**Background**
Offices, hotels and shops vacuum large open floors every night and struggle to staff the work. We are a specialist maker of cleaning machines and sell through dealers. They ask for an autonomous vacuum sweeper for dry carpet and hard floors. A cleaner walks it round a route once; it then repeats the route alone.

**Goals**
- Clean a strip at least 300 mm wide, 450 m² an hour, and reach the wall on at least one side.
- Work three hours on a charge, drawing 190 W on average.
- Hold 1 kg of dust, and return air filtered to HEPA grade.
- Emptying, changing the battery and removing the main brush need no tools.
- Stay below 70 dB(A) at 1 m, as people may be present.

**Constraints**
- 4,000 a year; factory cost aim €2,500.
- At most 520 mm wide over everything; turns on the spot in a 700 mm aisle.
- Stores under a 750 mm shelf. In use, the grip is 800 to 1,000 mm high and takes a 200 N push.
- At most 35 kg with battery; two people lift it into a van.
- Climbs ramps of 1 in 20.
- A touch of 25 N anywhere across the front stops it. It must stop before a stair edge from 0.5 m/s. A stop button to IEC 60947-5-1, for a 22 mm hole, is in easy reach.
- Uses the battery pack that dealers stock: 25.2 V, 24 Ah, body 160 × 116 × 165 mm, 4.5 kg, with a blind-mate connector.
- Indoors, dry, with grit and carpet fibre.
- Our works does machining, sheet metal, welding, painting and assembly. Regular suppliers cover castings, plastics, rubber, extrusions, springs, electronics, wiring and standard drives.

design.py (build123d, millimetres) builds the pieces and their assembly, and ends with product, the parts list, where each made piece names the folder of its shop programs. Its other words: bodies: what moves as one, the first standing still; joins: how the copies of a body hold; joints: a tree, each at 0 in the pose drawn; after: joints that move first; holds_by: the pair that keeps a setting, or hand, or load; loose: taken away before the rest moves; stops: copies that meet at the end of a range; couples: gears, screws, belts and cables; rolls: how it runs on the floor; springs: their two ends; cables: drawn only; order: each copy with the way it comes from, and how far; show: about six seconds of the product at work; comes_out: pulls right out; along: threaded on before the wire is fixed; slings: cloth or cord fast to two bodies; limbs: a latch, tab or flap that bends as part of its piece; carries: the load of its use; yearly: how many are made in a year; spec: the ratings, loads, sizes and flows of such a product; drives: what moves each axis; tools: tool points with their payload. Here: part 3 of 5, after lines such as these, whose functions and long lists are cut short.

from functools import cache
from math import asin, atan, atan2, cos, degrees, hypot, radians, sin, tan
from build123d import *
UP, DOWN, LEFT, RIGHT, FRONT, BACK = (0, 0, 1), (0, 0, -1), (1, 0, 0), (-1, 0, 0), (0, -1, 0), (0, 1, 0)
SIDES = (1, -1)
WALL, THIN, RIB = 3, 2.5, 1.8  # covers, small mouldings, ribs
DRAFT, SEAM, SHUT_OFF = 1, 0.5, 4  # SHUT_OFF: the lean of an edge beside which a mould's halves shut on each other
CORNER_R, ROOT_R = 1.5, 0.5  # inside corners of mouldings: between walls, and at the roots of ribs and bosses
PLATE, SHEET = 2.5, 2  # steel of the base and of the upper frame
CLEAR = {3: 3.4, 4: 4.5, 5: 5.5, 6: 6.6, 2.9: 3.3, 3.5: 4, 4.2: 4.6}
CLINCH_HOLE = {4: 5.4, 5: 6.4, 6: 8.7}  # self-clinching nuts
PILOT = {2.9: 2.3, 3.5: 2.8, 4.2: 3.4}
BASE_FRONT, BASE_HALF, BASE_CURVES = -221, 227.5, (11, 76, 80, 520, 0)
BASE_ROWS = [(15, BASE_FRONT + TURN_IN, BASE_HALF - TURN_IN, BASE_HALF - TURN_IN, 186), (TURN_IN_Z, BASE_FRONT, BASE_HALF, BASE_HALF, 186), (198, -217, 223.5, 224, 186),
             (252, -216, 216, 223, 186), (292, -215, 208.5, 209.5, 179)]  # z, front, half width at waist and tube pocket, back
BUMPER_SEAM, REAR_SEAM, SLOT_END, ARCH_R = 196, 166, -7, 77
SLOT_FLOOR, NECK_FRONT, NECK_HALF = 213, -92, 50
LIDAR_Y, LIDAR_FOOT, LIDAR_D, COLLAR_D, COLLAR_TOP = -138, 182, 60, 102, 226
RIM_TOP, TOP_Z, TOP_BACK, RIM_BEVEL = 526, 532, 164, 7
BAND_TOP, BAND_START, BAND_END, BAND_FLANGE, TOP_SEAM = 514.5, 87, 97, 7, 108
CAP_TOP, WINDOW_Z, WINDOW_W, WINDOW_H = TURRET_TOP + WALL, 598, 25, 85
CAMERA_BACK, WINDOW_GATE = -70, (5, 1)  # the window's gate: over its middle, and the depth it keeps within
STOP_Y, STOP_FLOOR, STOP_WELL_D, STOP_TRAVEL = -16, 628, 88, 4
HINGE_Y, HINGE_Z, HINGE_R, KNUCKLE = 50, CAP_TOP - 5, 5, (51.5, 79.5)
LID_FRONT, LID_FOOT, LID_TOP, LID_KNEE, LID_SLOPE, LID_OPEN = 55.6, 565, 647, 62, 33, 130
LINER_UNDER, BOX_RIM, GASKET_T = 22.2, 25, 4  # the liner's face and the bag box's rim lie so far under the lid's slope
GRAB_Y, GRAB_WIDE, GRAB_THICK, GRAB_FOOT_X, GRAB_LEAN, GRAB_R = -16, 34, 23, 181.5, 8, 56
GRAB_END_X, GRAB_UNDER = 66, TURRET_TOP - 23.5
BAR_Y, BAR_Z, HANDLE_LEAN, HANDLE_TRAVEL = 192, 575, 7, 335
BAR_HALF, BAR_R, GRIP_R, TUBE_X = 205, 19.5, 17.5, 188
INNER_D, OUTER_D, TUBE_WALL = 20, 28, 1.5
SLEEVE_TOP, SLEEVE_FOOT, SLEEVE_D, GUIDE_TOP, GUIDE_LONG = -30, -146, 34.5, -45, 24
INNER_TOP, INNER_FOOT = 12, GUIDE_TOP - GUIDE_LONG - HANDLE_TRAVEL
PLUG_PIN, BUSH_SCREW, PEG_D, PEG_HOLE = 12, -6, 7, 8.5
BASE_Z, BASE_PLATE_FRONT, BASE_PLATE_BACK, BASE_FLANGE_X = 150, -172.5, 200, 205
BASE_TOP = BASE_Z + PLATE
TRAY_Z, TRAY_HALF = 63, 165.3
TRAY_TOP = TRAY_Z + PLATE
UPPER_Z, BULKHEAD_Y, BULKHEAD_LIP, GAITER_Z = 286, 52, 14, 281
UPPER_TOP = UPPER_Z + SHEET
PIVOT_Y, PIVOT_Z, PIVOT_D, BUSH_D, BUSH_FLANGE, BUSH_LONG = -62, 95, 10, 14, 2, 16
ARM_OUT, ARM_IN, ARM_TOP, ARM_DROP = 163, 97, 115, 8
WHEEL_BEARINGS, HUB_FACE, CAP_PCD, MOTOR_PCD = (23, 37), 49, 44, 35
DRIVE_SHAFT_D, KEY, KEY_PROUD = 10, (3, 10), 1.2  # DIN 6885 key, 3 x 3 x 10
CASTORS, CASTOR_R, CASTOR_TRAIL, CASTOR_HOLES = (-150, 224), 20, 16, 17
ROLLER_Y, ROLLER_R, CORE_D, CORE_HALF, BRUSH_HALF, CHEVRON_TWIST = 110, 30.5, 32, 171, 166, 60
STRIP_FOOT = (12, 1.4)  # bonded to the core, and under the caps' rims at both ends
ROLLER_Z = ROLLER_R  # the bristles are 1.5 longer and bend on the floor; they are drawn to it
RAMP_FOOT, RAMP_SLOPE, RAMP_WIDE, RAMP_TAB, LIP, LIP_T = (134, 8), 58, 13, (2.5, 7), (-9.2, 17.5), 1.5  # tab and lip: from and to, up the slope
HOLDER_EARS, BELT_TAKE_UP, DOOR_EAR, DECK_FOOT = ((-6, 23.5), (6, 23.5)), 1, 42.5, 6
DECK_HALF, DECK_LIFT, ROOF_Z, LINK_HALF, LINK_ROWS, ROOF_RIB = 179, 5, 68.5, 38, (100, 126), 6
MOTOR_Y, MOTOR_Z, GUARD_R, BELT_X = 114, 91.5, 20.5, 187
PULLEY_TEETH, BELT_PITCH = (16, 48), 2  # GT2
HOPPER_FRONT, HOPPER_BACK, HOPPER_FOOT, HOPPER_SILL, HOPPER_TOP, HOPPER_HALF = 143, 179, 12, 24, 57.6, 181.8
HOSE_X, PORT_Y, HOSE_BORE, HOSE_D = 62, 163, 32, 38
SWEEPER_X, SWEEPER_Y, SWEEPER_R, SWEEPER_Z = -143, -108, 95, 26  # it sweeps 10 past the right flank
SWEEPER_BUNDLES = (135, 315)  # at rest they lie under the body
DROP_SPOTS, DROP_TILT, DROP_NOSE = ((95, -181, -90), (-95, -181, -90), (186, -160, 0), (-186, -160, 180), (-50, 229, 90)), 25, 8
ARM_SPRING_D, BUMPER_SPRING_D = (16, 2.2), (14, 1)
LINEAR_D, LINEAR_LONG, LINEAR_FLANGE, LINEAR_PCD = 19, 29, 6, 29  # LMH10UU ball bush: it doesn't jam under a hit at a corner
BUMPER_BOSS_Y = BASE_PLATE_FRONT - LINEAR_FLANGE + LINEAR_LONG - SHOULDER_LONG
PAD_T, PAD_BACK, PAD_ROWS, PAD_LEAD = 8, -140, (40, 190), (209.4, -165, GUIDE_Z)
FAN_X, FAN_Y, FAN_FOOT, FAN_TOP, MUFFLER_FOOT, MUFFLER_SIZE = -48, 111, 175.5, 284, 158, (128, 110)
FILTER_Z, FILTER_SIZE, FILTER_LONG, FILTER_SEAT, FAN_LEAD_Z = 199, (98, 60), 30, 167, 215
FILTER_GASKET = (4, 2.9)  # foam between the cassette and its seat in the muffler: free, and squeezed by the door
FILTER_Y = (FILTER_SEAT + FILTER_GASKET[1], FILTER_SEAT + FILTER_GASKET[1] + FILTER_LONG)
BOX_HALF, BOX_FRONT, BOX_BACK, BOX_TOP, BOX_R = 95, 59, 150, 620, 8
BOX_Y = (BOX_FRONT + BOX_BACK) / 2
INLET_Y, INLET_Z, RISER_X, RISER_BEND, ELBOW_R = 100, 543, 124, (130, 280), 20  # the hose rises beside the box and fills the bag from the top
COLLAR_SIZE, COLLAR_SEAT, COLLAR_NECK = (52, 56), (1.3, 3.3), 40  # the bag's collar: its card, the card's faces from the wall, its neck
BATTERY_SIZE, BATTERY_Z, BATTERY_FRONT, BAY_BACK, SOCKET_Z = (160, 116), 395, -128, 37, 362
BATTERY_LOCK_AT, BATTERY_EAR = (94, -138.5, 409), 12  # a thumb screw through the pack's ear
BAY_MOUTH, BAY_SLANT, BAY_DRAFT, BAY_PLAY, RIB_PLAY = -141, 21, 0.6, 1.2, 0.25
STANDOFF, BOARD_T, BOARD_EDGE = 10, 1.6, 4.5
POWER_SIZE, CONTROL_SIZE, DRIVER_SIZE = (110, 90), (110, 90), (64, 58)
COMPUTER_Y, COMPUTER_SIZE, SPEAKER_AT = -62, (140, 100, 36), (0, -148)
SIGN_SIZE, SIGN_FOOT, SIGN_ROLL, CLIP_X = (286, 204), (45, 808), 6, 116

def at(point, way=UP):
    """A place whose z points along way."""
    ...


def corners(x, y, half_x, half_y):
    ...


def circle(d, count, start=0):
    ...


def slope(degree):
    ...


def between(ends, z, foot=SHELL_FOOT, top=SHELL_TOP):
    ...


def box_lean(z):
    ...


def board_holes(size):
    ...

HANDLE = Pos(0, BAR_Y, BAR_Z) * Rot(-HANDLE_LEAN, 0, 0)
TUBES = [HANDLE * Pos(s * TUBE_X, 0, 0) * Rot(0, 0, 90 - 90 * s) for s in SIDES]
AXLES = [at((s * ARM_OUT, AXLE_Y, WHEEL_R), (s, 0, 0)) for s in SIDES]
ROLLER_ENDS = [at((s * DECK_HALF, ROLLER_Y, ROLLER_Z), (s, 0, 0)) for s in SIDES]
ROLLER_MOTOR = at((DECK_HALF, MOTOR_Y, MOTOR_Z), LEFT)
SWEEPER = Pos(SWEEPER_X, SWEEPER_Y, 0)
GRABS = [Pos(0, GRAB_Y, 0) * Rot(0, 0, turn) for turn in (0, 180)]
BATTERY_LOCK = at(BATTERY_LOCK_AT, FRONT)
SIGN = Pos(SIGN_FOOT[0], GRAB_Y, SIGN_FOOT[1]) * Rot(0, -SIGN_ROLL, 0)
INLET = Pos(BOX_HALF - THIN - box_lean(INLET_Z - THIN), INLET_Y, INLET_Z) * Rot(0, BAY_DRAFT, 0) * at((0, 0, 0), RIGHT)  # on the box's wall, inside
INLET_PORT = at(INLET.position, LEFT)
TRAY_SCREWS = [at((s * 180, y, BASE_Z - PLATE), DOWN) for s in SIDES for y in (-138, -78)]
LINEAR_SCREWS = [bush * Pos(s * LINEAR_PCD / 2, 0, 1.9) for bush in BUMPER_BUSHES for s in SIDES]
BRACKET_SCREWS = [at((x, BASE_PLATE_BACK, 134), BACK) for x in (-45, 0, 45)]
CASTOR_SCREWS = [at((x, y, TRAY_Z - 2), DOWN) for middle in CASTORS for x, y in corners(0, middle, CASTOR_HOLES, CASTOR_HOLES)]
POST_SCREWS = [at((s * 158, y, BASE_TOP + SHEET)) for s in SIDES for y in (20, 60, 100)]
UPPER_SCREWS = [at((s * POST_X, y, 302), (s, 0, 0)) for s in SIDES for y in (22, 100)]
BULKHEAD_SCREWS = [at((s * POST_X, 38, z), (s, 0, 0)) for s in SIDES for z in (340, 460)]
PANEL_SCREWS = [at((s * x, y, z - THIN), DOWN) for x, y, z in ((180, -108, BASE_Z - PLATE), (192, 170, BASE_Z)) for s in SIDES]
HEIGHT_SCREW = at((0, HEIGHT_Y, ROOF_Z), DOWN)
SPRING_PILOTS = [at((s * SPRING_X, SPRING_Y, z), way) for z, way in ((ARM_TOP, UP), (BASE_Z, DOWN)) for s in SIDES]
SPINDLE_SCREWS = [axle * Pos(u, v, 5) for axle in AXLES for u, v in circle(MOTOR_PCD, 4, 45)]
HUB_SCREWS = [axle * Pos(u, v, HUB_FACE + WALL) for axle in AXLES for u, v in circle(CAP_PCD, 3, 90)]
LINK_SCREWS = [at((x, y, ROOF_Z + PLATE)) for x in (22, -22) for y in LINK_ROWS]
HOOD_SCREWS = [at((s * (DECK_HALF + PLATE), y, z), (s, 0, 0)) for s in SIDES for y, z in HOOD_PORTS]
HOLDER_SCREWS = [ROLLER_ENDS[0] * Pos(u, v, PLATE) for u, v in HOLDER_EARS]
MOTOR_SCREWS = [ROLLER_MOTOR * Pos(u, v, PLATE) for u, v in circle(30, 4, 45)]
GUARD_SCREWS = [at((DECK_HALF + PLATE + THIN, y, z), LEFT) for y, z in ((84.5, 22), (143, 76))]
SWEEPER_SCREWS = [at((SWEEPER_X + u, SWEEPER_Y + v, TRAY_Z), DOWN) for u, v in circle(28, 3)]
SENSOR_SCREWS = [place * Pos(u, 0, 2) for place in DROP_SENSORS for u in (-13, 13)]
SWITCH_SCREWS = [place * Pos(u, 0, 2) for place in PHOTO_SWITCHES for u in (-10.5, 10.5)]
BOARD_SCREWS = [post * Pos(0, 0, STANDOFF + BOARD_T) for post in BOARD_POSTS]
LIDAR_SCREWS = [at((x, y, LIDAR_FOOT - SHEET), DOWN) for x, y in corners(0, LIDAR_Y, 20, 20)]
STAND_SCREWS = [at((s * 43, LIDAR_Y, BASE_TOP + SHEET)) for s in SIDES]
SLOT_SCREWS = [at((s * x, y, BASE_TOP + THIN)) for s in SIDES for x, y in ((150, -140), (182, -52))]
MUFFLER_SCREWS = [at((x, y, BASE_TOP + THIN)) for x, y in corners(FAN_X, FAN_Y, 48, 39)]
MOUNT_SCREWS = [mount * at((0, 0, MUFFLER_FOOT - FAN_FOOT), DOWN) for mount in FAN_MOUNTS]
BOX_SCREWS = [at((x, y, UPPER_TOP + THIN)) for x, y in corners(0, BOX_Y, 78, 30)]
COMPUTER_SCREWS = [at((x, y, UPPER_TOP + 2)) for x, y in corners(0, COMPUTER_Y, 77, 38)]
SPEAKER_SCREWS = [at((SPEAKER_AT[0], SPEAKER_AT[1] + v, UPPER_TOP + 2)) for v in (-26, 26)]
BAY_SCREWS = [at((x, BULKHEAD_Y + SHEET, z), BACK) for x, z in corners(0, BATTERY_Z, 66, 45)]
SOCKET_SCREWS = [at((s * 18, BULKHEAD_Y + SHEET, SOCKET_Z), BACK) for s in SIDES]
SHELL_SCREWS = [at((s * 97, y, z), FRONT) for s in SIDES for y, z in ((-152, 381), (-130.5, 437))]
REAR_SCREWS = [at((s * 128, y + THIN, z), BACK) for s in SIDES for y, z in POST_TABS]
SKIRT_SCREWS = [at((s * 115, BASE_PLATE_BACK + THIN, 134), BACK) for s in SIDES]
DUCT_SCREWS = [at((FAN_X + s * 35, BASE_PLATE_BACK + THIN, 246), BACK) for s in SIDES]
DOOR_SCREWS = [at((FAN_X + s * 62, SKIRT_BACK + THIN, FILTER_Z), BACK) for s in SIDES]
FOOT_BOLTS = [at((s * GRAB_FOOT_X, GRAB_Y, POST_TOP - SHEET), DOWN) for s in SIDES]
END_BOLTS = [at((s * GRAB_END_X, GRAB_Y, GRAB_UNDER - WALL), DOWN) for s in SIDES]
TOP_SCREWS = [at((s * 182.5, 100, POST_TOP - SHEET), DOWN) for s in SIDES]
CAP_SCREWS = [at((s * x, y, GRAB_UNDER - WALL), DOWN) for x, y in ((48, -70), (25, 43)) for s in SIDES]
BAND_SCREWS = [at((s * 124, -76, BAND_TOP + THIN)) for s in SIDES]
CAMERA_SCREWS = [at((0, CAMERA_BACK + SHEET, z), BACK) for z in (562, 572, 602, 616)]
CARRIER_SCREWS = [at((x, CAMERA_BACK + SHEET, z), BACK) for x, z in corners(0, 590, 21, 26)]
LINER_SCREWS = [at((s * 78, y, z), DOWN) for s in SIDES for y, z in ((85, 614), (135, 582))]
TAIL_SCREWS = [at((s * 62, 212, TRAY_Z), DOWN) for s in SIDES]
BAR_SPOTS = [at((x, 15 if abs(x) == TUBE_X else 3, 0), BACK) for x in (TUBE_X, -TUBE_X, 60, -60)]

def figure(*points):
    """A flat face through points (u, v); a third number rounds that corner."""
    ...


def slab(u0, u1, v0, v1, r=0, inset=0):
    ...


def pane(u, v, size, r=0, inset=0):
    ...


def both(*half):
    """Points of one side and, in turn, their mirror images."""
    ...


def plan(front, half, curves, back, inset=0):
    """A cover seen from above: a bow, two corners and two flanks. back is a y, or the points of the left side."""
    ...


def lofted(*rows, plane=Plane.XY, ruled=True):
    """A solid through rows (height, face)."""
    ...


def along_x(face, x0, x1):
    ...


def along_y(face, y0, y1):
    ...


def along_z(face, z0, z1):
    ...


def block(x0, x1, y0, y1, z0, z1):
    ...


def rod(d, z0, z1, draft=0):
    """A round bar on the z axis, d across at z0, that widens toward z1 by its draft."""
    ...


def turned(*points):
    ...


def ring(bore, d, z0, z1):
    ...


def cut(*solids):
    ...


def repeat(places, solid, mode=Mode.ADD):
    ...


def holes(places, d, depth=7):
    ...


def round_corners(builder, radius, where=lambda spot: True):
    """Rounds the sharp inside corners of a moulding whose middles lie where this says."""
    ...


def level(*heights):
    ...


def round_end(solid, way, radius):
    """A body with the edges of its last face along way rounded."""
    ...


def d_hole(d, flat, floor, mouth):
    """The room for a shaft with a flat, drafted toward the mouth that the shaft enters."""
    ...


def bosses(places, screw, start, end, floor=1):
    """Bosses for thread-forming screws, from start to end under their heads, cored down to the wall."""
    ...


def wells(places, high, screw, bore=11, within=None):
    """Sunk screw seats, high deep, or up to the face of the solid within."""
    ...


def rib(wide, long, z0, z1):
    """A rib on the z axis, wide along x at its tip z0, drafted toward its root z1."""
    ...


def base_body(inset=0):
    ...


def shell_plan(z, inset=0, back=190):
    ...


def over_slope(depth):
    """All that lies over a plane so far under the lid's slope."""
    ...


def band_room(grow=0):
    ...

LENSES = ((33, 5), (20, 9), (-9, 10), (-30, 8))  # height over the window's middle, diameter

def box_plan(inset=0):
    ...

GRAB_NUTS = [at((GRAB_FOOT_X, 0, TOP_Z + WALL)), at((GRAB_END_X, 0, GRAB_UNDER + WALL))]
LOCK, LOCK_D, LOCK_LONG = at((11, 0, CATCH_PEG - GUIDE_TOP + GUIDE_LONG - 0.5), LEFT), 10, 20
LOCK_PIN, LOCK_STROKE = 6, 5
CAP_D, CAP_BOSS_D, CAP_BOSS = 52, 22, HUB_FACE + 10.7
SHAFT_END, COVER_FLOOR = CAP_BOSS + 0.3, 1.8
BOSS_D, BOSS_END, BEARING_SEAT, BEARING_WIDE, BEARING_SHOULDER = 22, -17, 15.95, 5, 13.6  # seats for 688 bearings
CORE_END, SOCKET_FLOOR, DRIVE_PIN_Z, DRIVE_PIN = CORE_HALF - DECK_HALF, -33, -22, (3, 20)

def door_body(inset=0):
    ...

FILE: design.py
def make_roller_door():
    """A dish that sits in the plain end plate's arch and carries the idler's bearing. One thumb screw holds its ear, and its fin draws it out."""
    with BuildPart() as door:
        add([door_body(), along_z(slab(-10, 10, 22, DOOR_EAR + 6.5, 6), PLATE, PLATE + WALL)])
        cut(door_body(THIN))
        add([rod(BOSS_D, -WALL, BOSS_END, -DRAFT), rib(RIB, 30, 14, -0.5)])
        cut(rod(BEARING_SEAT, BOSS_END + BEARING_WIDE, BOSS_END), rod(BEARING_SHOULDER, BOSS_END + BEARING_WIDE, -WALL, -DRAFT))
        holes([Pos(0, DOOR_EAR, PLATE)], CLEAR[4])
    return door.part


def make_dust_ramp():
    with BuildPart() as ramp:  # its tabs lie in slots of the end plates
        with BuildSketch():
            add([slab(0.1 - DECK_HALF, DECK_HALF - 0.1, 0, RAMP_WIDE), slab(-DECK_HALF - PLATE, DECK_HALF + PLATE, *RAMP_TAB)])
        extrude(amount=-PLATE)
    return ramp.part


def make_dust_lip():
    with BuildPart() as lip:  # it leads what the roller throws from the floor up to the hopper's mouth
        add(along_z(slab(1 - DECK_HALF, DECK_HALF - 1, *LIP, 2), 0, LIP_T))
    return lip.part


def make_felt_seal():
    with BuildPart() as seal:
        add(ring(BOSS_D + 0.4, 30, CORE_END + 2, -WALL))
    return seal.part


ROLLER_SHAFT_D, STUB_D, SHAFT_OUT = 8, 10, BELT_X - DECK_HALF + 10
IDLER_TIP, IDLER_OUT = SOCKET_FLOOR + 0.3, BOSS_END + BEARING_WIDE


def stub(tip, end):
    """A journal that ends at end, behind a head that enters the roller's cap as far as tip."""
    with BuildPart() as part:
        add([rod(ROLLER_SHAFT_D, BOSS_END, end), rod(STUB_D, BOSS_END, tip)])
        rims = part.edges().filter_by(GeomType.CIRCLE).sort_by(Axis.Z)
        chamfer(rims[0], 1)
        chamfer(part.edges().filter_by(GeomType.CIRCLE).sort_by(Axis.Z)[-1], 0.5)
    return part.part


def make_roller_shaft():
    with BuildPart() as shaft:
        add(stub(SOCKET_FLOOR, SHAFT_OUT))
        holes([at((0, 0, DRIVE_PIN_Z), LEFT)], DRIVE_PIN[0])
    return shaft.part


def make_idler_pin():
    return stub(IDLER_TIP, IDLER_OUT)


def make_roller_core():
    with BuildPart() as core:
        add(ring(CORE_D - 2 * TUBE_WALL, CORE_D, -CORE_HALF, CORE_HALF))
    return core.part


CUP_R, CUP_FLOOR, STRIP_TOP = BOSS_D / 2 + 0.7, DRIVE_PIN_Z - 4, CORE_D / 2 + STRIP_FOOT[1]


def make_roller_cap():
    """A cup that slips over a bearing's boss, onto its stub. The drive pin lies between two ribs; the rim holds the strips' ends down."""
    plug, bore, lip, rim = CORE_D / 2 - TUBE_WALL - 0.1, STUB_D / 2 + 0.06, STRIP_TOP + 0.3, STRIP_TOP + 2.3
    with BuildPart() as cap:
        add(turned((CUP_R + 0.5, CORE_END + 2), (rim, CORE_END + 2), (rim, CORE_END), (rim - 0.2, CORE_END - 4.3), (lip + 0.2, CORE_END - 4.3), (lip, CORE_END), (plug, CORE_END),
                   (plug, CORE_END - 8), (plug - 0.5, CUP_FLOOR - THIN), (bore + 2.6, CUP_FLOOR - THIN), (bore + 2.4, SOCKET_FLOOR - THIN), (0, SOCKET_FLOOR - THIN),
                   (0, CUP_FLOOR), (CUP_R - 0.4, CUP_FLOOR), (CUP_R, CORE_END + 1)))
        repeat([Pos(0, s * (DRIVE_PIN[0] / 2 + 1.45)) for s in SIDES], rib(2 * CUP_R + 0.6, THIN, DRIVE_PIN_Z + 3, CUP_FLOOR - 0.5))
        cut(turned((0, BOSS_END), (bore + 1.2, BOSS_END), (bore + 0.4, CUP_FLOOR), (bore, CUP_FLOOR - 1), (bore, SOCKET_FLOOR), (0, SOCKET_FLOOR)))
    return cap.part


def make_bristle_strip():
    root, long = CORE_D / 2 + 0.03, CORE_HALF - 0.5
    with BuildSketch() as tufts:
        Circle(STRIP_TOP)
        add(figure((0, 0), (CORE_D, -STRIP_FOOT[0]), (CORE_D, STRIP_FOOT[0])), mode=Mode.INTERSECT)
        add(figure((0, 1), (0, -1), (ROLLER_R - 0.15, -2.5), (ROLLER_R - 0.15, 2.5)))
        Circle(root, mode=Mode.SUBTRACT)
    with BuildPart() as strip:
        add(Solid.extrude_linear_with_rotation(tufts.face(), (0, 0, 0), (0, 0, long), CHEVRON_TWIST))
        cut(ring(2 * STRIP_TOP + 0.4, 2 * ROLLER_R + 10, BRUSH_HALF, long + 1))
        mirror(about=Plane.XY)
    return strip.part


def pulley_r(teeth):
    return teeth * BELT_PITCH / 6.283 - 0.254  # GT2 outside radius


def belt_line(grow):
    """What a band round both pulleys encloses, grow outside their teeth."""
    (small, large), dy, dz = [pulley_r(n) + grow for n in PULLEY_TEETH], MOTOR_Y - ROLLER_Y, MOTOR_Z - ROLLER_Z
    lean, span = asin((large - small) / hypot(dy, dz)), hypot(dy, dz)
    wide = lambda r, v: (r / cos(lean) - v * tan(lean))
    face = figure((wide(large, -large), -large, large), (wide(small, small), span + small, small), (-wide(small, small), span + small, small), (-wide(large, -large), -large, large))
    return Pos(ROLLER_Y, ROLLER_Z) * Rot(0, 0, -degrees(atan2(dy, dz))) * face


def make_belt():
    with BuildPart() as belt:
        add(along_x(belt_line(0.8), BELT_X - 3, BELT_X + 3))
        cut(along_x(belt_line(0.02), BELT_X - 4, BELT_X + 4))
    return belt.part


def make_pulley(teeth, bore):
    r, x = pulley_r(teeth), BELT_X - DECK_HALF
    with BuildPart() as pulley:
        add(turned((bore / 2, x - 4.5), (r + 2, x - 4.5), (r + 2, x - 3.5), (r, x - 3.5), (r, x + 3.5), (r + 2, x + 3.5), (r + 2, x + 4.5),
                   (bore / 2 + 4.3, x + 4.5), (bore / 2 + 4.3, x + 10), (bore / 2, x + 10)))
        cut(at((0, 0, x + 7.3), LEFT) * rod(3, 0, 12))
    return pulley.part


def guard_body(inset=0):
    span = hypot(MOTOR_Y - ROLLER_Y, MOTOR_Z - ROLLER_Z)
    place = Pos(ROLLER_Y, ROLLER_Z) * Rot(0, 0, -degrees(atan2(MOTOR_Y - ROLLER_Y, MOTOR_Z - ROLLER_Z)))
    return round_end(lofted(*[(x, place * slab(-GUARD_R, GUARD_R, -GUARD_R, span + GUARD_R, GUARD_R, inset + lean))
                              for x, lean in ((DECK_HALF + PLATE - inset, 0), (BELT_X + 13.5 - inset, 0.4))], plane=Plane.YZ), LEFT, 3 - inset)


def make_belt_guard():
    with BuildPart() as guard:
        add(guard_body())
        for place, inward in zip(GUARD_SCREWS, SIDES):
            add(place * along_z(pane(4 * inward, 0, (17, 9), 4.5), -THIN, 0))
        cut(guard_body(2))
        holes(GUARD_SCREWS, CLEAR[3])
    return guard.part


def hopper_body(inset=0):
    rows = ((HOPPER_FOOT + inset, 0.8), (HOPPER_TOP + inset, 0))
    return round_end(lofted(*[(z, slab(-HOPPER_HALF, HOPPER_HALF, HOPPER_FRONT, HOPPER_BACK, 4, inset + lean)) for z, lean in rows]), DOWN, 3 - inset)


def hopper_mouth():
    return along_y(figure(*both((BRUSH_HALF, HOPPER_SILL, 3), (BRUSH_HALF + 2, HOPPER_TOP + 5))), HOPPER_FRONT - 5, HOPPER_FRONT + 6)


def make_hopper():
    with BuildPart() as hopper:
        add(hopper_body() - hopper_body(2))
        cut(hopper_mouth())
    return hopper.part


PORT_LAND = HOPPER_TOP + THIN + 3


def make_hopper_lid():
    port = Pos(HOSE_X, PORT_Y, 0)
    with BuildPart() as lid:
        add(along_z(slab(-HOPPER_HALF, HOPPER_HALF, HOPPER_FRONT, HOPPER_BACK + 5, 4), HOPPER_TOP, HOPPER_TOP + THIN))
        for s in SIDES:  # tongues that locate it for welding
            add(along_z(pane(s * (HOPPER_HALF - 3.2), (HOPPER_FRONT + HOPPER_BACK) / 2, (2, HOPPER_BACK - HOPPER_FRONT - 6.4)), HOPPER_TOP - 2.5, HOPPER_TOP))
        add(port * rod(HOSE_BORE + 8, PORT_LAND, HOPPER_TOP + 1, DRAFT))
        cut(port * rod(HOSE_BORE - 4, PORT_LAND + 1, HOPPER_TOP - 1, DRAFT))
    return lid.part


def grip_body(inset=0):
    lean = lambda z: (HOPPER_TOP - z) * 0.8 / (HOPPER_TOP - HOPPER_FOOT)
    return lofted(*[(z, slab(-222 + slant, lean(z) - HOPPER_HALF - 0.03, HOPPER_FRONT - 3 + slant / 4, 198 - slant / 2, 6, inset))
                    for z, slant in ((40 - inset, 0), (70 - inset, 2))])


def make_hopper_grip():
    with BuildPart() as grip:
        add(grip_body())
        fillet(grip.faces().sort_by(Axis.Z)[-1].edges(), 3)
        cut(round_end(grip_body(THIN), UP, CORNER_R))
    return grip.part


def make_port_seal():
    with BuildPart() as seal:
        add(ring(HOSE_BORE - 4, HOSE_BORE + 8, PORT_LAND, PORT_LAND + 3))
    return seal.part


def make_hose_spigot():
    r = HOSE_BORE / 2
    with BuildPart() as spigot:
        add(turned((r - 2, 0.7 - WALL), (r - 0.15, 0.7 - WALL), (r - 0.15, 0), (r + 4.5, 0), (r + 4.5, THIN), (r + 0.03, THIN), (r - 0.3, 26), (r - 2.4, 26)))
    return spigot.part


HOSE_FOOT, CUFF_BORE = ROOF_Z + THIN, 30


def make_hose():
    foot, low, high = (HOSE_X, PORT_Y, HOSE_FOOT), (HOSE_X, PORT_Y, RISER_BEND[0]), (RISER_X, INLET_Y, RISER_BEND[1])
    middle, knee, nose = (Vector(low) + Vector(high)) / 2, (RISER_X, INLET_Y, INLET_Z - ELBOW_R), (RISER_X - ELBOW_R, INLET_Y, INLET_Z)
    with BuildPart() as hose:
        with BuildLine() as way:
            Line(foot, low)
            TangentArc(low, middle, tangent=UP)
            TangentArc(high, middle, tangent=DOWN)
            Line(high, knee)
            TangentArc(knee, nose, tangent=UP)
            Line(nose, (INLET_PORT * Pos(0, 0, SEAM)).position)
        with BuildSketch(Plane(foot)):
            Circle(HOSE_D / 2)
            Circle(HOSE_BORE / 2, mode=Mode.SUBTRACT)
        sweep(path=way.wire())
        add(at(foot) * ring(CUFF_BORE, HOSE_BORE + 2, 0, 25))  # the lower cuff is stretched over the spigot
    return hose.part


def make_sweeper_hub():
    with BuildPart() as hub:
        add(turned((0, 0), (24, 0), (24, THIN), (5.7, THIN, 1), (5.4, 16), (0, 16)))
        cut(d_hole(6.03, 2.52, WALL, 16), rod(CLEAR[3], -1, 5))  # D-hole for the gearmotor's shaft
        repeat([Rot(0, 0, turn) * Pos(0, 13.5) for turn in range(0, 360, 60)], rib(RIB, 17, THIN + 3, THIN - 0.5))
    return hub.part


def make_sweeper_bristles():
    with BuildPart() as bristles:
        add(ring(20, 48, -4, 0))
        way = Vector(SWEEPER_R - 20.6, 0, 3.55 - SWEEPER_Z)  # down to the floor
        tuft = Solid.make_cone(0.9, 1.6, way.length, Plane((20, 0, -2), z_dir=way))
        repeat([Rot(0, 0, turn + fan) for turn in SWEEPER_BUNDLES for fan in (-6, 0, 6)], tuft)
    return bristles.part


# ---- Air path and battery bay, all

MUFFLER_TOP, MUFFLER_BACK = UPPER_Z - 2, FAN_Y + MUFFLER_SIZE[1] / 2
FAN_LEAD, FAN_LEAD_D = at((FAN_X, FAN_Y - MUFFLER_SIZE[1] / 2 + (MUFFLER_TOP - FAN_LEAD_Z) * slope(DRAFT), FAN_LEAD_Z), FRONT), 8


def muffler_body(inset=0):
    lean = (MUFFLER_TOP - MUFFLER_FOOT) * slope(DRAFT)
    return lofted((MUFFLER_FOOT + inset, pane(FAN_X, FAN_Y, MUFFLER_SIZE, 9, inset + lean)), (MUFFLER_TOP + inset, pane(FAN_X, FAN_Y, MUFFLER_SIZE, 9, inset)))


def make_muffler():
    collar = lambda inset, y: (-y, pane(FAN_X, FILTER_Z, FILTER_SIZE, 2, inset))
    with BuildPart() as muffler:
        add(muffler_body())
        add(lofted(collar(-3.3, MUFFLER_BACK - 3), collar(-2.8, FILTER_SEAT + FILTER_LONG), plane=Plane.XZ))
        cut(muffler_body(THIN), lofted(collar(-0.2, FILTER_SEAT), collar(-0.7, FILTER_SEAT + FILTER_LONG + 1), plane=Plane.XZ),
            lofted(collar(5, MUFFLER_BACK - 8), collar(4.8, FILTER_SEAT), plane=Plane.XZ))
        bosses(DUCT_SCREWS, 4.2, THIN, DUCT_SCREWS[0].position.Y - MUFFLER_BACK + 1.8, 1.6)
        wells(MUFFLER_SCREWS, MUFFLER_FOOT - BASE_TOP - 1, 4, 9)
        holes(MOUNT_SCREWS, CLEAR[4], 4)
        cut(FAN_LEAD * rod(FAN_LEAD_D, -8, 5))
    return muffler.part


def make_muffler_gasket():
    with BuildPart() as gasket:
        add(along_z(pane(FAN_X, FAN_Y, MUFFLER_SIZE, 9, -2), UPPER_Z - 3, UPPER_Z))
        cut(along_z(pane(FAN_X, FAN_Y, MUFFLER_SIZE, 9, 5), UPPER_Z - 3, UPPER_Z))
    return gasket.part


def make_filter_gasket():
    with BuildPart() as gasket:  # under the cassette's frame, so that no air passes round it
        with BuildSketch():
            RectangleRounded(FILTER_SIZE[0] + 1, FILTER_SIZE[1] + 1, 2.5)  # tight in the collar: it stays when the cassette is changed
            RectangleRounded(FILTER_SIZE[0] - 10, FILTER_SIZE[1] - 10, 1, mode=Mode.SUBTRACT)
        extrude(amount=FILTER_GASKET[0])
    return gasket.part


def make_fan_gasket():
    with BuildPart() as gasket:
        add(ring(46, 62, 0, 6))  # it seals on the bag box, and round its rim in the upper deck
    return gasket.part


def box_body(inset=0):
    return round_end(lofted(*[(z + inset, box_plan(inset + box_lean(z))) for z in (UPPER_TOP, BOX_TOP)]), DOWN, CORNER_R + THIN - inset)


FILTER_FOOT, BAG_FOOT, INLET_LONG = UPPER_TOP + 14, UPPER_TOP + 24.5, 10


def inlet_bore():
    """It grips the nose of the hose's elbow."""
    return INLET_PORT * turned((0, -1), (HOSE_D / 2 - 0.3, -1), (HOSE_D / 2 - 0.15, INLET_LONG - 1), (HOSE_D / 2 + 0.5, INLET_LONG), (0, INLET_LONG))


def make_bag_box():
    floor = UPPER_TOP + THIN
    with BuildPart() as box:
        add([box_body(), INLET_PORT * rod(HOSE_D + 4.6, INLET_LONG, 1, DRAFT)])
        round_corners(box, CORNER_R)
        cut(box_body(THIN), over_slope(BOX_RIM), inlet_bore())
        repeat([Pos(x, BOX_Y) for x in (-80, -16, 16, 48, 80)], rib(RIB, 46, FILTER_FOOT, floor - 0.5))  # they keep the filter off the grille
        round_corners(box, ROOT_R, level(floor))
        cut(*[along_z(pane(FAN_X + u, FAN_Y, (6, 2 * (22 ** 2 - (abs(u) + 2) ** 2) ** 0.5), 2.5), UPPER_TOP - 1, floor + 1) for u in (-17, -8.5, 0, 8.5, 17)])
        holes(BOX_SCREWS, CLEAR[4])
    return box.part


def make_collar_holder():
    """A U inside the box's inlet, near the rim. The bag's collar slides down behind its lip."""
    half, foot, top, seat = COLLAR_SIZE[0] / 2 + 0.3, -COLLAR_SIZE[1] / 2, 16, COLLAR_SEAT[1] + 0.1
    with BuildPart() as holder:
        add(lofted(*[(z, slab(-half - 2.7, half + 2.7, foot - 2.7, top, 2, lean)) for z, lean in ((0, 0), (seat + 2, 0.1))]))
        cut(along_z(figure(*both((half, foot), (half, top - 4), (half + 1.5, top + 1))), -1, seat))
        cut(along_z(slab(4 - half, half - 4, foot + 4, top + 9, 5), 0, seat + 3))
    return holder.part


def make_motor_filter():
    with BuildPart() as pad:  # it keeps what a torn bag spills out of the fan
        add(along_z(box_plan(THIN + box_lean(FILTER_FOOT) + 0.3), FILTER_FOOT, BAG_FOOT - SEAM))
    return pad.part


def make_lid_gasket():
    down_slope = lambda y: (y - LID_KNEE + BOX_RIM * sin(radians(LID_SLOPE))) / cos(radians(LID_SLOPE))
    edge = lambda inset: slab(-BOX_HALF, BOX_HALF, down_slope(BOX_FRONT), down_slope(BOX_BACK - 1.2), BOX_R + 2, inset)
    with BuildPart() as gasket:
        add(along_z(edge(-1.2), 0, GASKET_T))
        cut(along_z(edge(8), 0, GASKET_T))
    return gasket.part


def bay_body(inset=0):
    return round_end(lofted(*[(-y, pane(0, BATTERY_Z + BAY_PLAY, BATTERY_SIZE, 8, inset - BAY_PLAY - WALL - (BAY_BACK - y) * slope(BAY_DRAFT)))
                              for y in (BAY_BACK + WALL - inset, -190 - inset)], plane=Plane.XZ), BACK, CORNER_R + WALL - inset)


def bay_front(depth=0):
    """All that lies before the bay's slanted mouth, or before a plane so far behind it."""
    return Pos(0, BAY_MOUTH + depth, BATTERY_Z) * Rot(-BAY_SLANT, 0, 0) * block(-300, 300, -300, 0, -300, 300)


def make_battery_bay():
    with BuildPart() as bay:
        add(bay_body())
        add(along_y(slab(-106, 106, 370, 448, 8), -170, -100) & bay_front(WALL))
        cut(bay_body(WALL))
        # Ribs along both sides lead the pack onto its socket
        wall = lambda y: BATTERY_SIZE[0] / 2 + BAY_PLAY + (BAY_BACK - y) * slope(BAY_DRAFT)
        for s, z in corners(0, BATTERY_Z, 1, 30):
            add(lofted(*[(-y, slab(*sorted((s * (wall(y) - high), s * (wall(y) + 1))), z - half, z + half))
                         for y, high, half in ((BAY_BACK + 1, BAY_PLAY - RIB_PLAY, 2), (BAY_BACK - 110, BAY_PLAY - RIB_PLAY, 0.9), (BAY_BACK - 125, -0.1, 0.7))], plane=Plane.XZ))
        cut(bay_front())
        round_corners(bay, CORNER_R, lambda spot: spot.Y < -100 and abs(spot.X) > BATTERY_SIZE[0] / 2 + WALL)
        repeat(SHELL_SCREWS, rod(8.6, -WALL, -WALL - 14, -DRAFT))
        holes(SHELL_SCREWS, PILOT[4.2], 20)
        add([BATTERY_LOCK * rod(12, -4.5, end, -DRAFT) for end in (0, -11)])
        cut(BATTERY_LOCK * rod(6, 1, -12))
        repeat(BAY_SCREWS, rod(8.4, -SHEET, BAY_BACK + 1 - BULKHEAD_Y - SHEET, DRAFT))
        holes(BAY_SCREWS, PILOT[4.2], BULKHEAD_Y + SHEET - BAY_BACK - 2)
        round_corners(bay, ROOT_R, lambda spot: spot.Y > BAY_BACK + 1 or (spot.Y < -100 and abs(spot.Z - BATTERY_LOCK_AT[2]) > BATTERY_EAR))
        cut(along_y(pane(0, SOCKET_Z, (30, 18), 2), BAY_BACK - 1, BAY_BACK + 5))
    return bay.part


def board(size):
    with BuildPart() as bare:
        with BuildSketch():
            RectangleRounded(*size, 3)
            with Locations(*board_holes(size)):
                Circle(1.6, mode=Mode.SUBTRACT)
        extrude(amount=BOARD_T)
    return bare.part

def coil(outside, wire, long):
    with BuildPart() as spring:
        add(ring(outside - 2 * wire, outside, 0, long))
    return spring.part


def make_arm_spring():
    return coil(*ARM_SPRING_D, ARM_SPRING)


def make_bumper_spring():
    return coil(*BUMPER_SPRING_D, BUMPER_SPRING)


def make_power_board():
    return board(POWER_SIZE)


def make_control_board():
    return board(CONTROL_SIZE)


def make_driver_board():
    return board(DRIVER_SIZE)


# ---- Bought parts, to their catalogue sizes

@cache
def make_screw(name):
    standard, size = name.split()
    d, long = (float(n) for n in size.lstrip("M").split("x"))
    wide, high = {"ISO7380": (1.9 * d, 0.55 * d), "ISO4762": (1.5 * d + 1, d), "ISO7045": (1.87 * d, 0.8 * d), "TAPPING": (1.9 * d, 0.83 * d)}[standard]
    tip = [(0.1 * d, -long), (d / 2, 0.8 * d - long)] if standard == "TAPPING" else [(0.38 * d, -long), (d / 2, 0.12 * d - long)]
    head = [(wide / 2, high, 0.1 * d)] if standard == "ISO4762" else [(wide / 2, 0.35 * high), (0.3 * wide, high)]
    with BuildPart() as screw:
        add(turned((0, -long), *tip, (d / 2, 0), (wide / 2, 0), *head, (0, high)))
        with BuildSketch(Plane.XY.offset(high)):
            if standard in ("ISO7380", "ISO4762"):
                RegularPolygon(0.35 * d if standard == "ISO7380" else 0.44 * d, 6)
            else:
                Rectangle(0.9 * d, 0.2 * d)
                Rectangle(0.2 * d, 0.9 * d)
        extrude(amount=-0.55 * high, mode=Mode.SUBTRACT)
    return screw.part


def plain(*solids, less=()):
    """A bought part from plain bodies."""
    with BuildPart() as part:
        add(list(solids))
        if less:
            cut(*less)
    return part.part


def make_nut(d, flats, high):
    with BuildPart() as nut:
        with BuildSketch():
            RegularPolygon(flats / 2, 6, major_radius=False, rotation=90)
            Circle(d / 2, mode=Mode.SUBTRACT)
        extrude(amount=high)
    return nut.part


def make_clip(bore, d, gap):
    return plain(ring(bore, d, 0, 1), less=[block(0, d, -gap / 2, gap / 2, -1, 2)])


def tapped(places, d, deep):
    return [place * rod(d, 0, -deep) for place in places]


def threads(places, d, deep, male=False):
    pitch = {3: 0.5, 4: 0.7, 5: 0.8, 6: 1, 8: 1.25, 10: 1.5}[d]
    return [{"male": male, "d": d, "pitch": pitch, "from": list(p.position), "to": list((p * Pos(0, 0, -deep)).position)} for p in places]


GEARMOTOR_HOLES = [Pos(u, v, -PLATE) for u, v in circle(MOTOR_PCD, 4, 45)]
GEARMOTOR_END = -PLATE - 112
ROLLER_MOTOR_HOLES = [Pos(u, v, 0) for u, v in circle(30, 4, 45)]
SWEEPER_HOLES = [at((u, v, TRAY_TOP), DOWN) for u, v in circle(28, 3)]
FAN_HOLES = [at((u, v, 0), DOWN) for u, v in circle(60, 3, 90)]
LIDAR_HOLES = [at((x, y, 0), DOWN) for x, y in corners(0, 0, 20, 20)]
SOCKET_HOLES = [at((s * 18, BULKHEAD_Y, SOCKET_Z), BACK) for s in SIDES]
CAMERA_HOLES = [place * Pos(0, 0, -SHEET) for place in CAMERA_SCREWS]


def make_gearmotor():
    return plain(turned((0, -1.3), (12.5, -1.3), (12.5, -PLATE), (21, -PLATE), (21, -46), (19.5, -46), (19.5, -48), (21, -48), (21, -100), (19, -100), (19, GEARMOTOR_END, 2), (0, GEARMOTOR_END)),
                 less=[rod(DRIVE_SHAFT_D + 0.1, 0, -20), rod(20.2, -16.9, -20), *tapped(GEARMOTOR_HOLES, 4, 10)])


def key_body(past=0):
    top = DRIVE_SHAFT_D / 2 + KEY_PROUD
    return block(top - KEY[0], top, -KEY[0] / 2, KEY[0] / 2, CAP_BOSS - KEY[1], CAP_BOSS + past)


def make_gearmotor_shaft():
    """With its planet carrier, which the gearbox holds in."""
    r = DRIVE_SHAFT_D / 2 - 0.01
    return plain(turned((0, -19.9), (10, -19.9), (10, -17), (r, -17), (r, SHAFT_END - 0.3), (r - 0.3, SHAFT_END), (0, SHAFT_END)), less=[key_body(1), rod(4, SHAFT_END, SHAFT_END - 11)])


def make_roller_motor():
    return plain(turned((0, 2), (10, 2), (10, 0), (21, 0), (21, -72, 3), (0, -72)), less=[rod(5.1, 3, -20), *tapped(ROLLER_MOTOR_HOLES, 3, 6)])


def make_sweeper_motor():
    return plain(turned((0, TRAY_TOP - 4), (6, TRAY_TOP - 4), (6, TRAY_TOP), (18.5, TRAY_TOP), (18.5, TRAY_TOP + 26), (16.5, TRAY_TOP + 26), (16.5, TRAY_TOP + 58, 2), (0, TRAY_TOP + 58)),
                 less=[rod(6.1, 0, TRAY_TOP + 12), *tapped(SWEEPER_HOLES, 3, 6)])


def make_sweeper_shaft():
    return plain(rod(6, SWEEPER_Z + WALL, TRAY_TOP + 11.9), less=[block(2.5, 9, -9, 9, 0, SWEEPER_Z + 18), rod(3, 0, SWEEPER_Z + 13)])


FAN_HIGH = FAN_TOP - FAN_FOOT


def make_fan_case():
    outlets = [Rot(0, 0, turn) * block(30, 50, -7, 7, 64, 76) for turn in range(0, 360, 30)]
    return plain(turned((0, 0), (36, 0), (36, 10), (31, 14), (31, 52), (45, 60), (45, 86, 6), (31, FAN_HIGH - 6), (31, FAN_HIGH), (0, FAN_HIGH)),
                 less=[turned((0, 40), (3.05, 40), (3.05, 63), (42, 63), (42, 84), (22, FAN_HIGH - 8), (22, FAN_HIGH + 1), (0, FAN_HIGH + 1)), *outlets, *tapped(FAN_HOLES, 4, 9)])


def make_fan_rotor():
    blades = [Rot(0, 0, turn) * Pos(24, 0) * Rot(0, 0, 35) * block(-14, 14, -0.6, 0.6, 66, 80) for turn in range(0, 360, 40)]
    return plain(turned((0, 40.1), (3, 40.1), (3, 65), (39, 65), (39, 67), (8, 67), (4, 80), (0, 80)), *blades)


def make_linear_bush():
    seats = [Pos(s * LINEAR_PCD / 2, 0) * hole for s in SIDES for hole in (rod(CLEAR[4], -1, 3), rod(7.5, 1.9, 7))]
    return plain(rod(LINEAR_D, LINEAR_FLANGE - LINEAR_LONG, 0), along_z(pane(0, 0, (40, 25), 12.5), 0, LINEAR_FLANGE), less=[rod(PIVOT_D, -30, 10), *seats])


def make_clinch_nut(d):
    wide, high = {4: (7.9, 2), 5: (8.7, 2), 6: (11, 4)}[d]
    return plain(ring(d, CLINCH_HOLE[d], -0.9, 0), ring(d, wide, 0, high))


def make_lock_case():
    return plain(rod(LOCK_D, 0, -LOCK_LONG), less=[rod(LOCK_PIN + 0.1, 0, -10), block(-0.8, 0.8, -6, 6, -LOCK_LONG, 1.5 - LOCK_LONG)])


def make_lock_pin():
    tip = OUTER_D / 2 - TUBE_WALL - LOCK.position.X - 0.1
    return plain(turned((0, -9.9), (LOCK_PIN / 2, -9.9), (LOCK_PIN / 2, tip, 1.5), (0, tip)))


def make_castor_plate():
    return plain(along_z(pane(0, 0, (46, 46), 5), -2, 0), rod(26, -2, -7), rod(8, -7, -12), less=[Pos(x, y) * rod(CLEAR[4], 1, -3) for x, y in corners(0, 0, CASTOR_HOLES, CASTOR_HOLES)])


def make_castor_fork():
    axle = CASTOR_R - TRAY_Z
    cheek = figure((-12, -9), (14, -9), (CASTOR_TRAIL + 7, axle - 7, 6), (CASTOR_TRAIL - 9, axle - 7, 6))
    return plain(rod(30, -7.1, -12), along_x(cheek, 9.5, 11.5), along_x(cheek, -9.5, -11.5), at((0, CASTOR_TRAIL, axle), LEFT) * rod(6, -12.5, 12.5), less=[rod(8.1, 0, -13)])


def make_castor_wheel():
    return plain(turned((3.05, -9.3), (8, -9.3), (8, -7), (13, -7), (13, -9), (CASTOR_R, -9, 4), (CASTOR_R, 9, 4), (13, 9), (13, 7), (8, 7), (8, 9.3), (3.05, 9.3)))


def make_lidar():
    return plain(along_z(pane(0, 0, (LIDAR_D, LIDAR_D), 8), 0, 26),
                 turned((0, 26), (LIDAR_D / 2, 26), (LIDAR_D / 2, 50, 2), (27, 50), (24, 80), (27, 80), (27, 88, 3), (0, 88)), less=tapped(LIDAR_HOLES, 3, 7))


def make_depth_camera():
    lenses = [at((0, CAMERA_BACK - 19, WINDOW_Z + height), FRONT) * rod(d - 1, -1, 1.6 + (height + 9) / 7.2) for height, d in LENSES[:3]]
    return plain(along_y(pane(0, 609, (18, 60), 3), CAMERA_BACK - 19, CAMERA_BACK), *lenses, less=tapped(CAMERA_HOLES[2:], 3, 6))


def make_code_camera():
    return plain(along_y(pane(0, 567.5, (18, 20), 3), CAMERA_BACK - 16, CAMERA_BACK), at((0, CAMERA_BACK - 16, WINDOW_Z + LENSES[3][0]), FRONT) * rod(7, -1, 4),
                 less=tapped(CAMERA_HOLES[:2], 3, 6))


def socket_nose(*rows):
    """rows: y and inset. Nose and pocket both have a lead-in."""
    return lofted(*[(-y, pane(0, SOCKET_Z, (28, 16), 2, inset)) for y, inset in rows], plane=Plane.XZ)


def make_battery():
    grip = block(-60, 60, BATTERY_FRONT, BATTERY_FRONT + 10, BATTERY_Z - 8, BATTERY_Z + 8)
    ear = [BATTERY_LOCK * block(-32, 8, -6, 6, 0, BATTERY_EAR), BATTERY_LOCK * block(-32, -15, -6, 6, BATTERY_LOCK_AT[1] - BATTERY_FRONT, 0)]
    case = lofted(*[(-y, pane(0, BATTERY_Z, BATTERY_SIZE, 8, (y - BAY_BACK) * slope(BAY_DRAFT))) for y in (BAY_BACK, BATTERY_FRONT)], plane=Plane.XZ)
    return plain(round_end(case, BACK, CORNER_R + 1), *ear,
                 less=[BATTERY_LOCK * rod(CLEAR[5], -1, 15), socket_nose((BAY_BACK, -1.2), (BAY_BACK - 1, -0.2), (BAY_BACK - 11, -0.2)),
                       along_y(pane(0, BATTERY_Z, (100, 64), 8), BATTERY_FRONT, BATTERY_FRONT + 28) - grip])


def make_battery_socket():
    return plain(along_y(pane(0, SOCKET_Z, (46, 26), 3), BAY_BACK + WALL + SEAM, BULKHEAD_Y), socket_nose((BULKHEAD_Y, 0), (BAY_BACK - 7.5, 0), (BAY_BACK - 10, 1.5)),
                 less=tapped(SOCKET_HOLES, 3, 7))


def make_computer():
    wide, long, high = COMPUTER_SIZE
    fins = [block(x - 1, x + 1, -long / 2, long / 2, high - 8, high) for x in range(-63, 64, 9)]
    return plain(along_z(pane(0, 0, (wide + 26, long), 4), 0, 2), along_z(pane(0, 0, (wide, long), 4), 2, high - 8), *fins,
                 less=[Pos(x, y) * rod(CLEAR[4], -1, 3) for x, y in corners(0, 0, 77, 38)])


def make_speaker():
    return plain(along_z(pane(0, 0, (14, 62), 6), 0, 2), turned((0, 0), (20, 0), (20, 4), (11, 10), (11, 18), (0, 18)),
                 less=[rod(34, 0, 2), *[Pos(0, v) * rod(CLEAR[4], -1, 3) for v in (-26, 26)]])


def make_drop_sensor():
    window = Pos(0, 0, -6.5) * Rot(0, -DROP_TILT, 0) * rod(2 * DROP_NOSE, 0, -10)  # it looks down and along x
    return plain(along_z(pane(0, 0, (33, 13), 3), 0, 2), block(-9, 9, -6.5, 6.5, 2, 16), rod(DROP_NOSE, 0, -10),
                 less=[window, *[Pos(u, 0) * rod(CLEAR[3], -1, 3) for u in (-13, 13)]])


def make_photo_switch():
    return plain(along_z(pane(0, 0, (28, 7), 3), 0, 2), block(-6.5, 6.5, -3.5, 3.5, 2, 10),
                 less=[block(-2.5, 2.5, -4, 4, 3, 11), *[Pos(u, 0) * rod(CLEAR[3], -1, 3) for u in (-10.5, 10.5)]])


def make_stop_switch():
    return plain(rod(29, 0, 7), rod(22, 0, -42), less=[rod(14.1, 8, -6)])


def make_stop_button():
    return plain(turned((0, -6 + STOP_TRAVEL), (7, -6 + STOP_TRAVEL), (7, 13), (21, 13), (21, 24, 4), (0, 26)))


def make_led_strip(side):
    strip = along_z(shell_plan(BAND_TOP, 3.4) - shell_plan(BAND_TOP, 6.9, 200), BAND_TOP - THIN - 1.5, BAND_TOP - THIN) & band_room(-3)
    return plain(strip if side > 0 else strip.mirror(Plane.YZ))


def make_contact_pad(side):
    """It is bent round the fixed corner beside the bumper, and reaches as far out as the flank behind it."""
    low, high = BASE_ROWS[1:3]
    size = lambda k, z: between((low[k], high[k]), z, low[0], high[0])
    outside = lofted(*[(z, plan(size(1, z), size(2, z), BASE_CURVES, 20, -PAD_T)) for z in PAD_ROWS])
    return plain((outside - base_body()) & block(side * (BUMPER_SEAM + SEAM), side * 240, -240, PAD_BACK, 0, 300))


def make_warning_label():
    """On the crossbar's middle, between its screws, where it faces the cleaner."""
    return plain((at((0, 0, 0), LEFT) * ring(2 * BAR_R, 2 * BAR_R + 0.4, -48, 48)) & block(-50, 50, 2, 30, 2, 30))


def bag_body(inset=0):
    rows = [(z, slab(3.5 - BOX_HALF, BOX_HALF - 9, BOX_FRONT + 6, BOX_BACK - 3.5, 14, inset + box_lean(z))) for z in (BAG_FOOT + inset, BOX_TOP)]
    return lofted(*rows) - over_slope(BOX_RIM + 3 + inset)


def make_dust_bag():
    """Its collar has a foam ring toward the wall."""
    collar = [along_z(pane(0, 0, COLLAR_SIZE, 3), *COLLAR_SEAT), rod(COLLAR_NECK + 6, 0, COLLAR_SEAT[0]), rod(COLLAR_NECK, 0, 7.2)]
    return plain(bag_body(), *[INLET * part for part in collar], less=[bag_body(1), INLET * rod(HOSE_BORE + 2, -1, 10)])


def make_filter():
    pleats = [block(x - 1, x + 1, FILTER_Y[0] + 2 * (k % 2) - 1, FILTER_Y[1] + 2 * (k % 2) - 1, FILTER_Z - 25, FILTER_Z + 25) for k, x in enumerate(range(FAN_X - 42, FAN_X + 43, 4))]
    return plain(along_y(pane(FAN_X, FILTER_Z, FILTER_SIZE, 2), *FILTER_Y), less=pleats)


def make_sign_clip():
    top, jaw = GRAB_UNDER + GRAB_THICK, GRAB_WIDE / 2
    grip = SIGN * Pos(0, 0, -8)
    joints = [Vector(CLIP_X, GRAB_Y, top + 46), Vector(CLIP_X - 18, GRAB_Y, top + 88), Vector(SIGN_FOOT[0] + 12, GRAB_Y, SIGN_FOOT[1] - 42), grip.position]
    jaws = figure(*both((jaw + 5, top - 25), (jaw + 5, top + 6, 8), (7, top + 22, 6), (12, top + 48)))
    return plain(Pos(CLIP_X, GRAB_Y) * along_x(jaws, -16, 16), grip * block(-45, 45, -3.5, 3.5, -3, 22),
                 *[Solid.make_cylinder(4, (b - a).length, Plane(a, z_dir=b - a)) for a, b in zip(joints, joints[1:])],
                 *[Solid.make_sphere(9, Plane(joint)) for joint in joints[1:3]],
                 less=[block(CLIP_X - 20, CLIP_X + 20, GRAB_Y - jaw, GRAB_Y + jaw, top - 30, top), SIGN * block(-60, 60, -0.4, 0.4, 0, 30)])


WHEEL_SEATS = [axle * Pos(0, 0, z) for axle in AXLES for z in WHEEL_BEARINGS]
ROLLER_SEATS = [ROLLER_ENDS[0] * Pos(0, 0, -BEARING_WIDE), *[end * Pos(0, 0, BOSS_END) for end in ROLLER_ENDS]]
LOCK_SEATS = [tube * Pos(0, 0, INNER_FOOT) * LOCK for tube in TUBES]
NUT_SEATS = [grab * nut for grab in GRABS for nut in GRAB_NUTS]
HINGE_SEATS = [at((s * KNUCKLE[0], HINGE_Y, HINGE_Z), (s, 0, 0)) for s in SIDES]
BUSH_SCREWS = [tube * at((OUTER_D / 2, 0, GUIDE_TOP + BUSH_SCREW), LEFT) for tube in TUBES]
CASTOR_SEATS = [Pos(0, y, TRAY_Z) for y in CASTORS]
GAITER_Y = BAR_Y - (BAR_Z - GAITER_Z - 1.5) * slope(HANDLE_LEAN)
PLUG_SEATS = [Pos(p.position.X, p.position.Y, z) for places, z in ((SLOT_SCREWS, SLOT_FLOOR), (BAND_SCREWS, TOP_Z)) for p in places]
SET_SCREWS = [place * at((bore / 2 + 4, 0, BELT_X - DECK_HALF + 7.3), LEFT) for place, bore in ((ROLLER_ENDS[0], 8), (ROLLER_MOTOR, 5))]
BUMPER_SPRING, ARM_SPRING = BASE_PLATE_FRONT - LINEAR_FLANGE - BUMPER_BOSS_Y, BASE_Z - ARM_TOP
BUTTON_M4, BUTTON_M5, PAN_M3, SHORT_M3 = "ISO7380 M4x8", "ISO7380 M5x8", "ISO7045 M3x6", "ISO7045 M3x5"
TAPPING_4, TAPPING_3, TAPPING_2 = "TAPPING 4.2x13", "TAPPING 3.5x13", "TAPPING 2.9x9.5"
SCREWS = {  # metric screws on the wheel drives, the brushes and the bumper have a dry nylon patch on the thread
    "Tray screw": (BUTTON_M5, TRAY_SCREWS), "Bracket screw": (BUTTON_M5, BRACKET_SCREWS), "Post screw": (BUTTON_M5, POST_SCREWS),
    "Upper deck screw": (BUTTON_M5, UPPER_SCREWS), "Bulkhead screw": (BUTTON_M5, BULKHEAD_SCREWS), "Castor screw": (BUTTON_M4, CASTOR_SCREWS),
    "Panel screw": ("ISO7380 M5x10", PANEL_SCREWS), "Spring pilot": ("ISO4762 M6x6", SPRING_PILOTS), "Spindle screw": ("ISO4762 M4x16", SPINDLE_SCREWS),
    "Hub cap screw": (TAPPING_3, HUB_SCREWS), "Axle screw": (BUTTON_M4, [axle * Pos(0, 0, SHAFT_END + COVER_FLOOR) for axle in AXLES]),
    "Link screw": ("TAPPING 4.2x9.5", LINK_SCREWS), "Hood screw": ("TAPPING 4.2x16", HOOD_SCREWS), "Holder screw": (TAPPING_2, HOLDER_SCREWS),
    "Motor screw": ("ISO7380 M3x6", MOTOR_SCREWS), "Guard screw": (SHORT_M3, GUARD_SCREWS), "Sweeper screw": (PAN_M3, SWEEPER_SCREWS),
    "Brush screw": ("ISO7045 M3x10", [SWEEPER * at((0, 0, SWEEPER_Z), DOWN)]), "Sensor screw": (SHORT_M3, SENSOR_SCREWS),
    "Switch screw": (SHORT_M3, SWITCH_SCREWS), "Board screw": (PAN_M3, BOARD_SCREWS), "Lidar screw": (PAN_M3, LIDAR_SCREWS),
    "Stand screw": (BUTTON_M4, STAND_SCREWS), "Lidar deck screw": (BUTTON_M4, SLOT_SCREWS), "Muffler screw": (BUTTON_M4, MUFFLER_SCREWS),
    "Mount screw": (BUTTON_M4, MOUNT_SCREWS), "Box screw": (BUTTON_M4, BOX_SCREWS), "Computer screw": (BUTTON_M4, COMPUTER_SCREWS),
    "Speaker screw": (BUTTON_M4, SPEAKER_SCREWS), "Bay screw": (TAPPING_4, BAY_SCREWS), "Socket screw": (PAN_M3, SOCKET_SCREWS),
    "Shell screw": (TAPPING_4, SHELL_SCREWS), "Rear cover screw": (BUTTON_M4, REAR_SCREWS), "Skirt screw": (BUTTON_M4, SKIRT_SCREWS),
    "Duct screw": (TAPPING_4, DUCT_SCREWS), "Door screw": (TAPPING_3, DOOR_SCREWS), "Foot bolt": ("ISO4762 M6x25", FOOT_BOLTS),
    "End bolt": ("ISO4762 M6x16", [place * Pos(0, 0, 1.6) for place in END_BOLTS]), "Top screw": (TAPPING_2, TOP_SCREWS), "Cap screw": ("TAPPING 4.2x16", CAP_SCREWS),
    "Band screw": ("TAPPING 3.5x9.5", BAND_SCREWS), "Camera screw": (PAN_M3, CAMERA_SCREWS), "Carrier screw": (TAPPING_4, CARRIER_SCREWS),
    "Liner screw": (TAPPING_3, LINER_SCREWS), "Tube screw": ("TAPPING 4.2x32", [HANDLE * spot for spot in BAR_SPOTS[:2]]),
    "Crossbar screw": ("TAPPING 4.2x16", [HANDLE * spot for spot in BAR_SPOTS[2:]]),
    "Linear bush screw": ("ISO4762 M4x8", LINEAR_SCREWS), "Tail screw": (TAPPING_2, TAIL_SCREWS), "Height screw": ("ISO4762 M6x100", [HEIGHT_SCREW]),
}


def copies(part, places):
    return [place * part for place in places]


def screws(name):
    return copies(make_screw(SCREWS[name][0]), SCREWS[name][1])
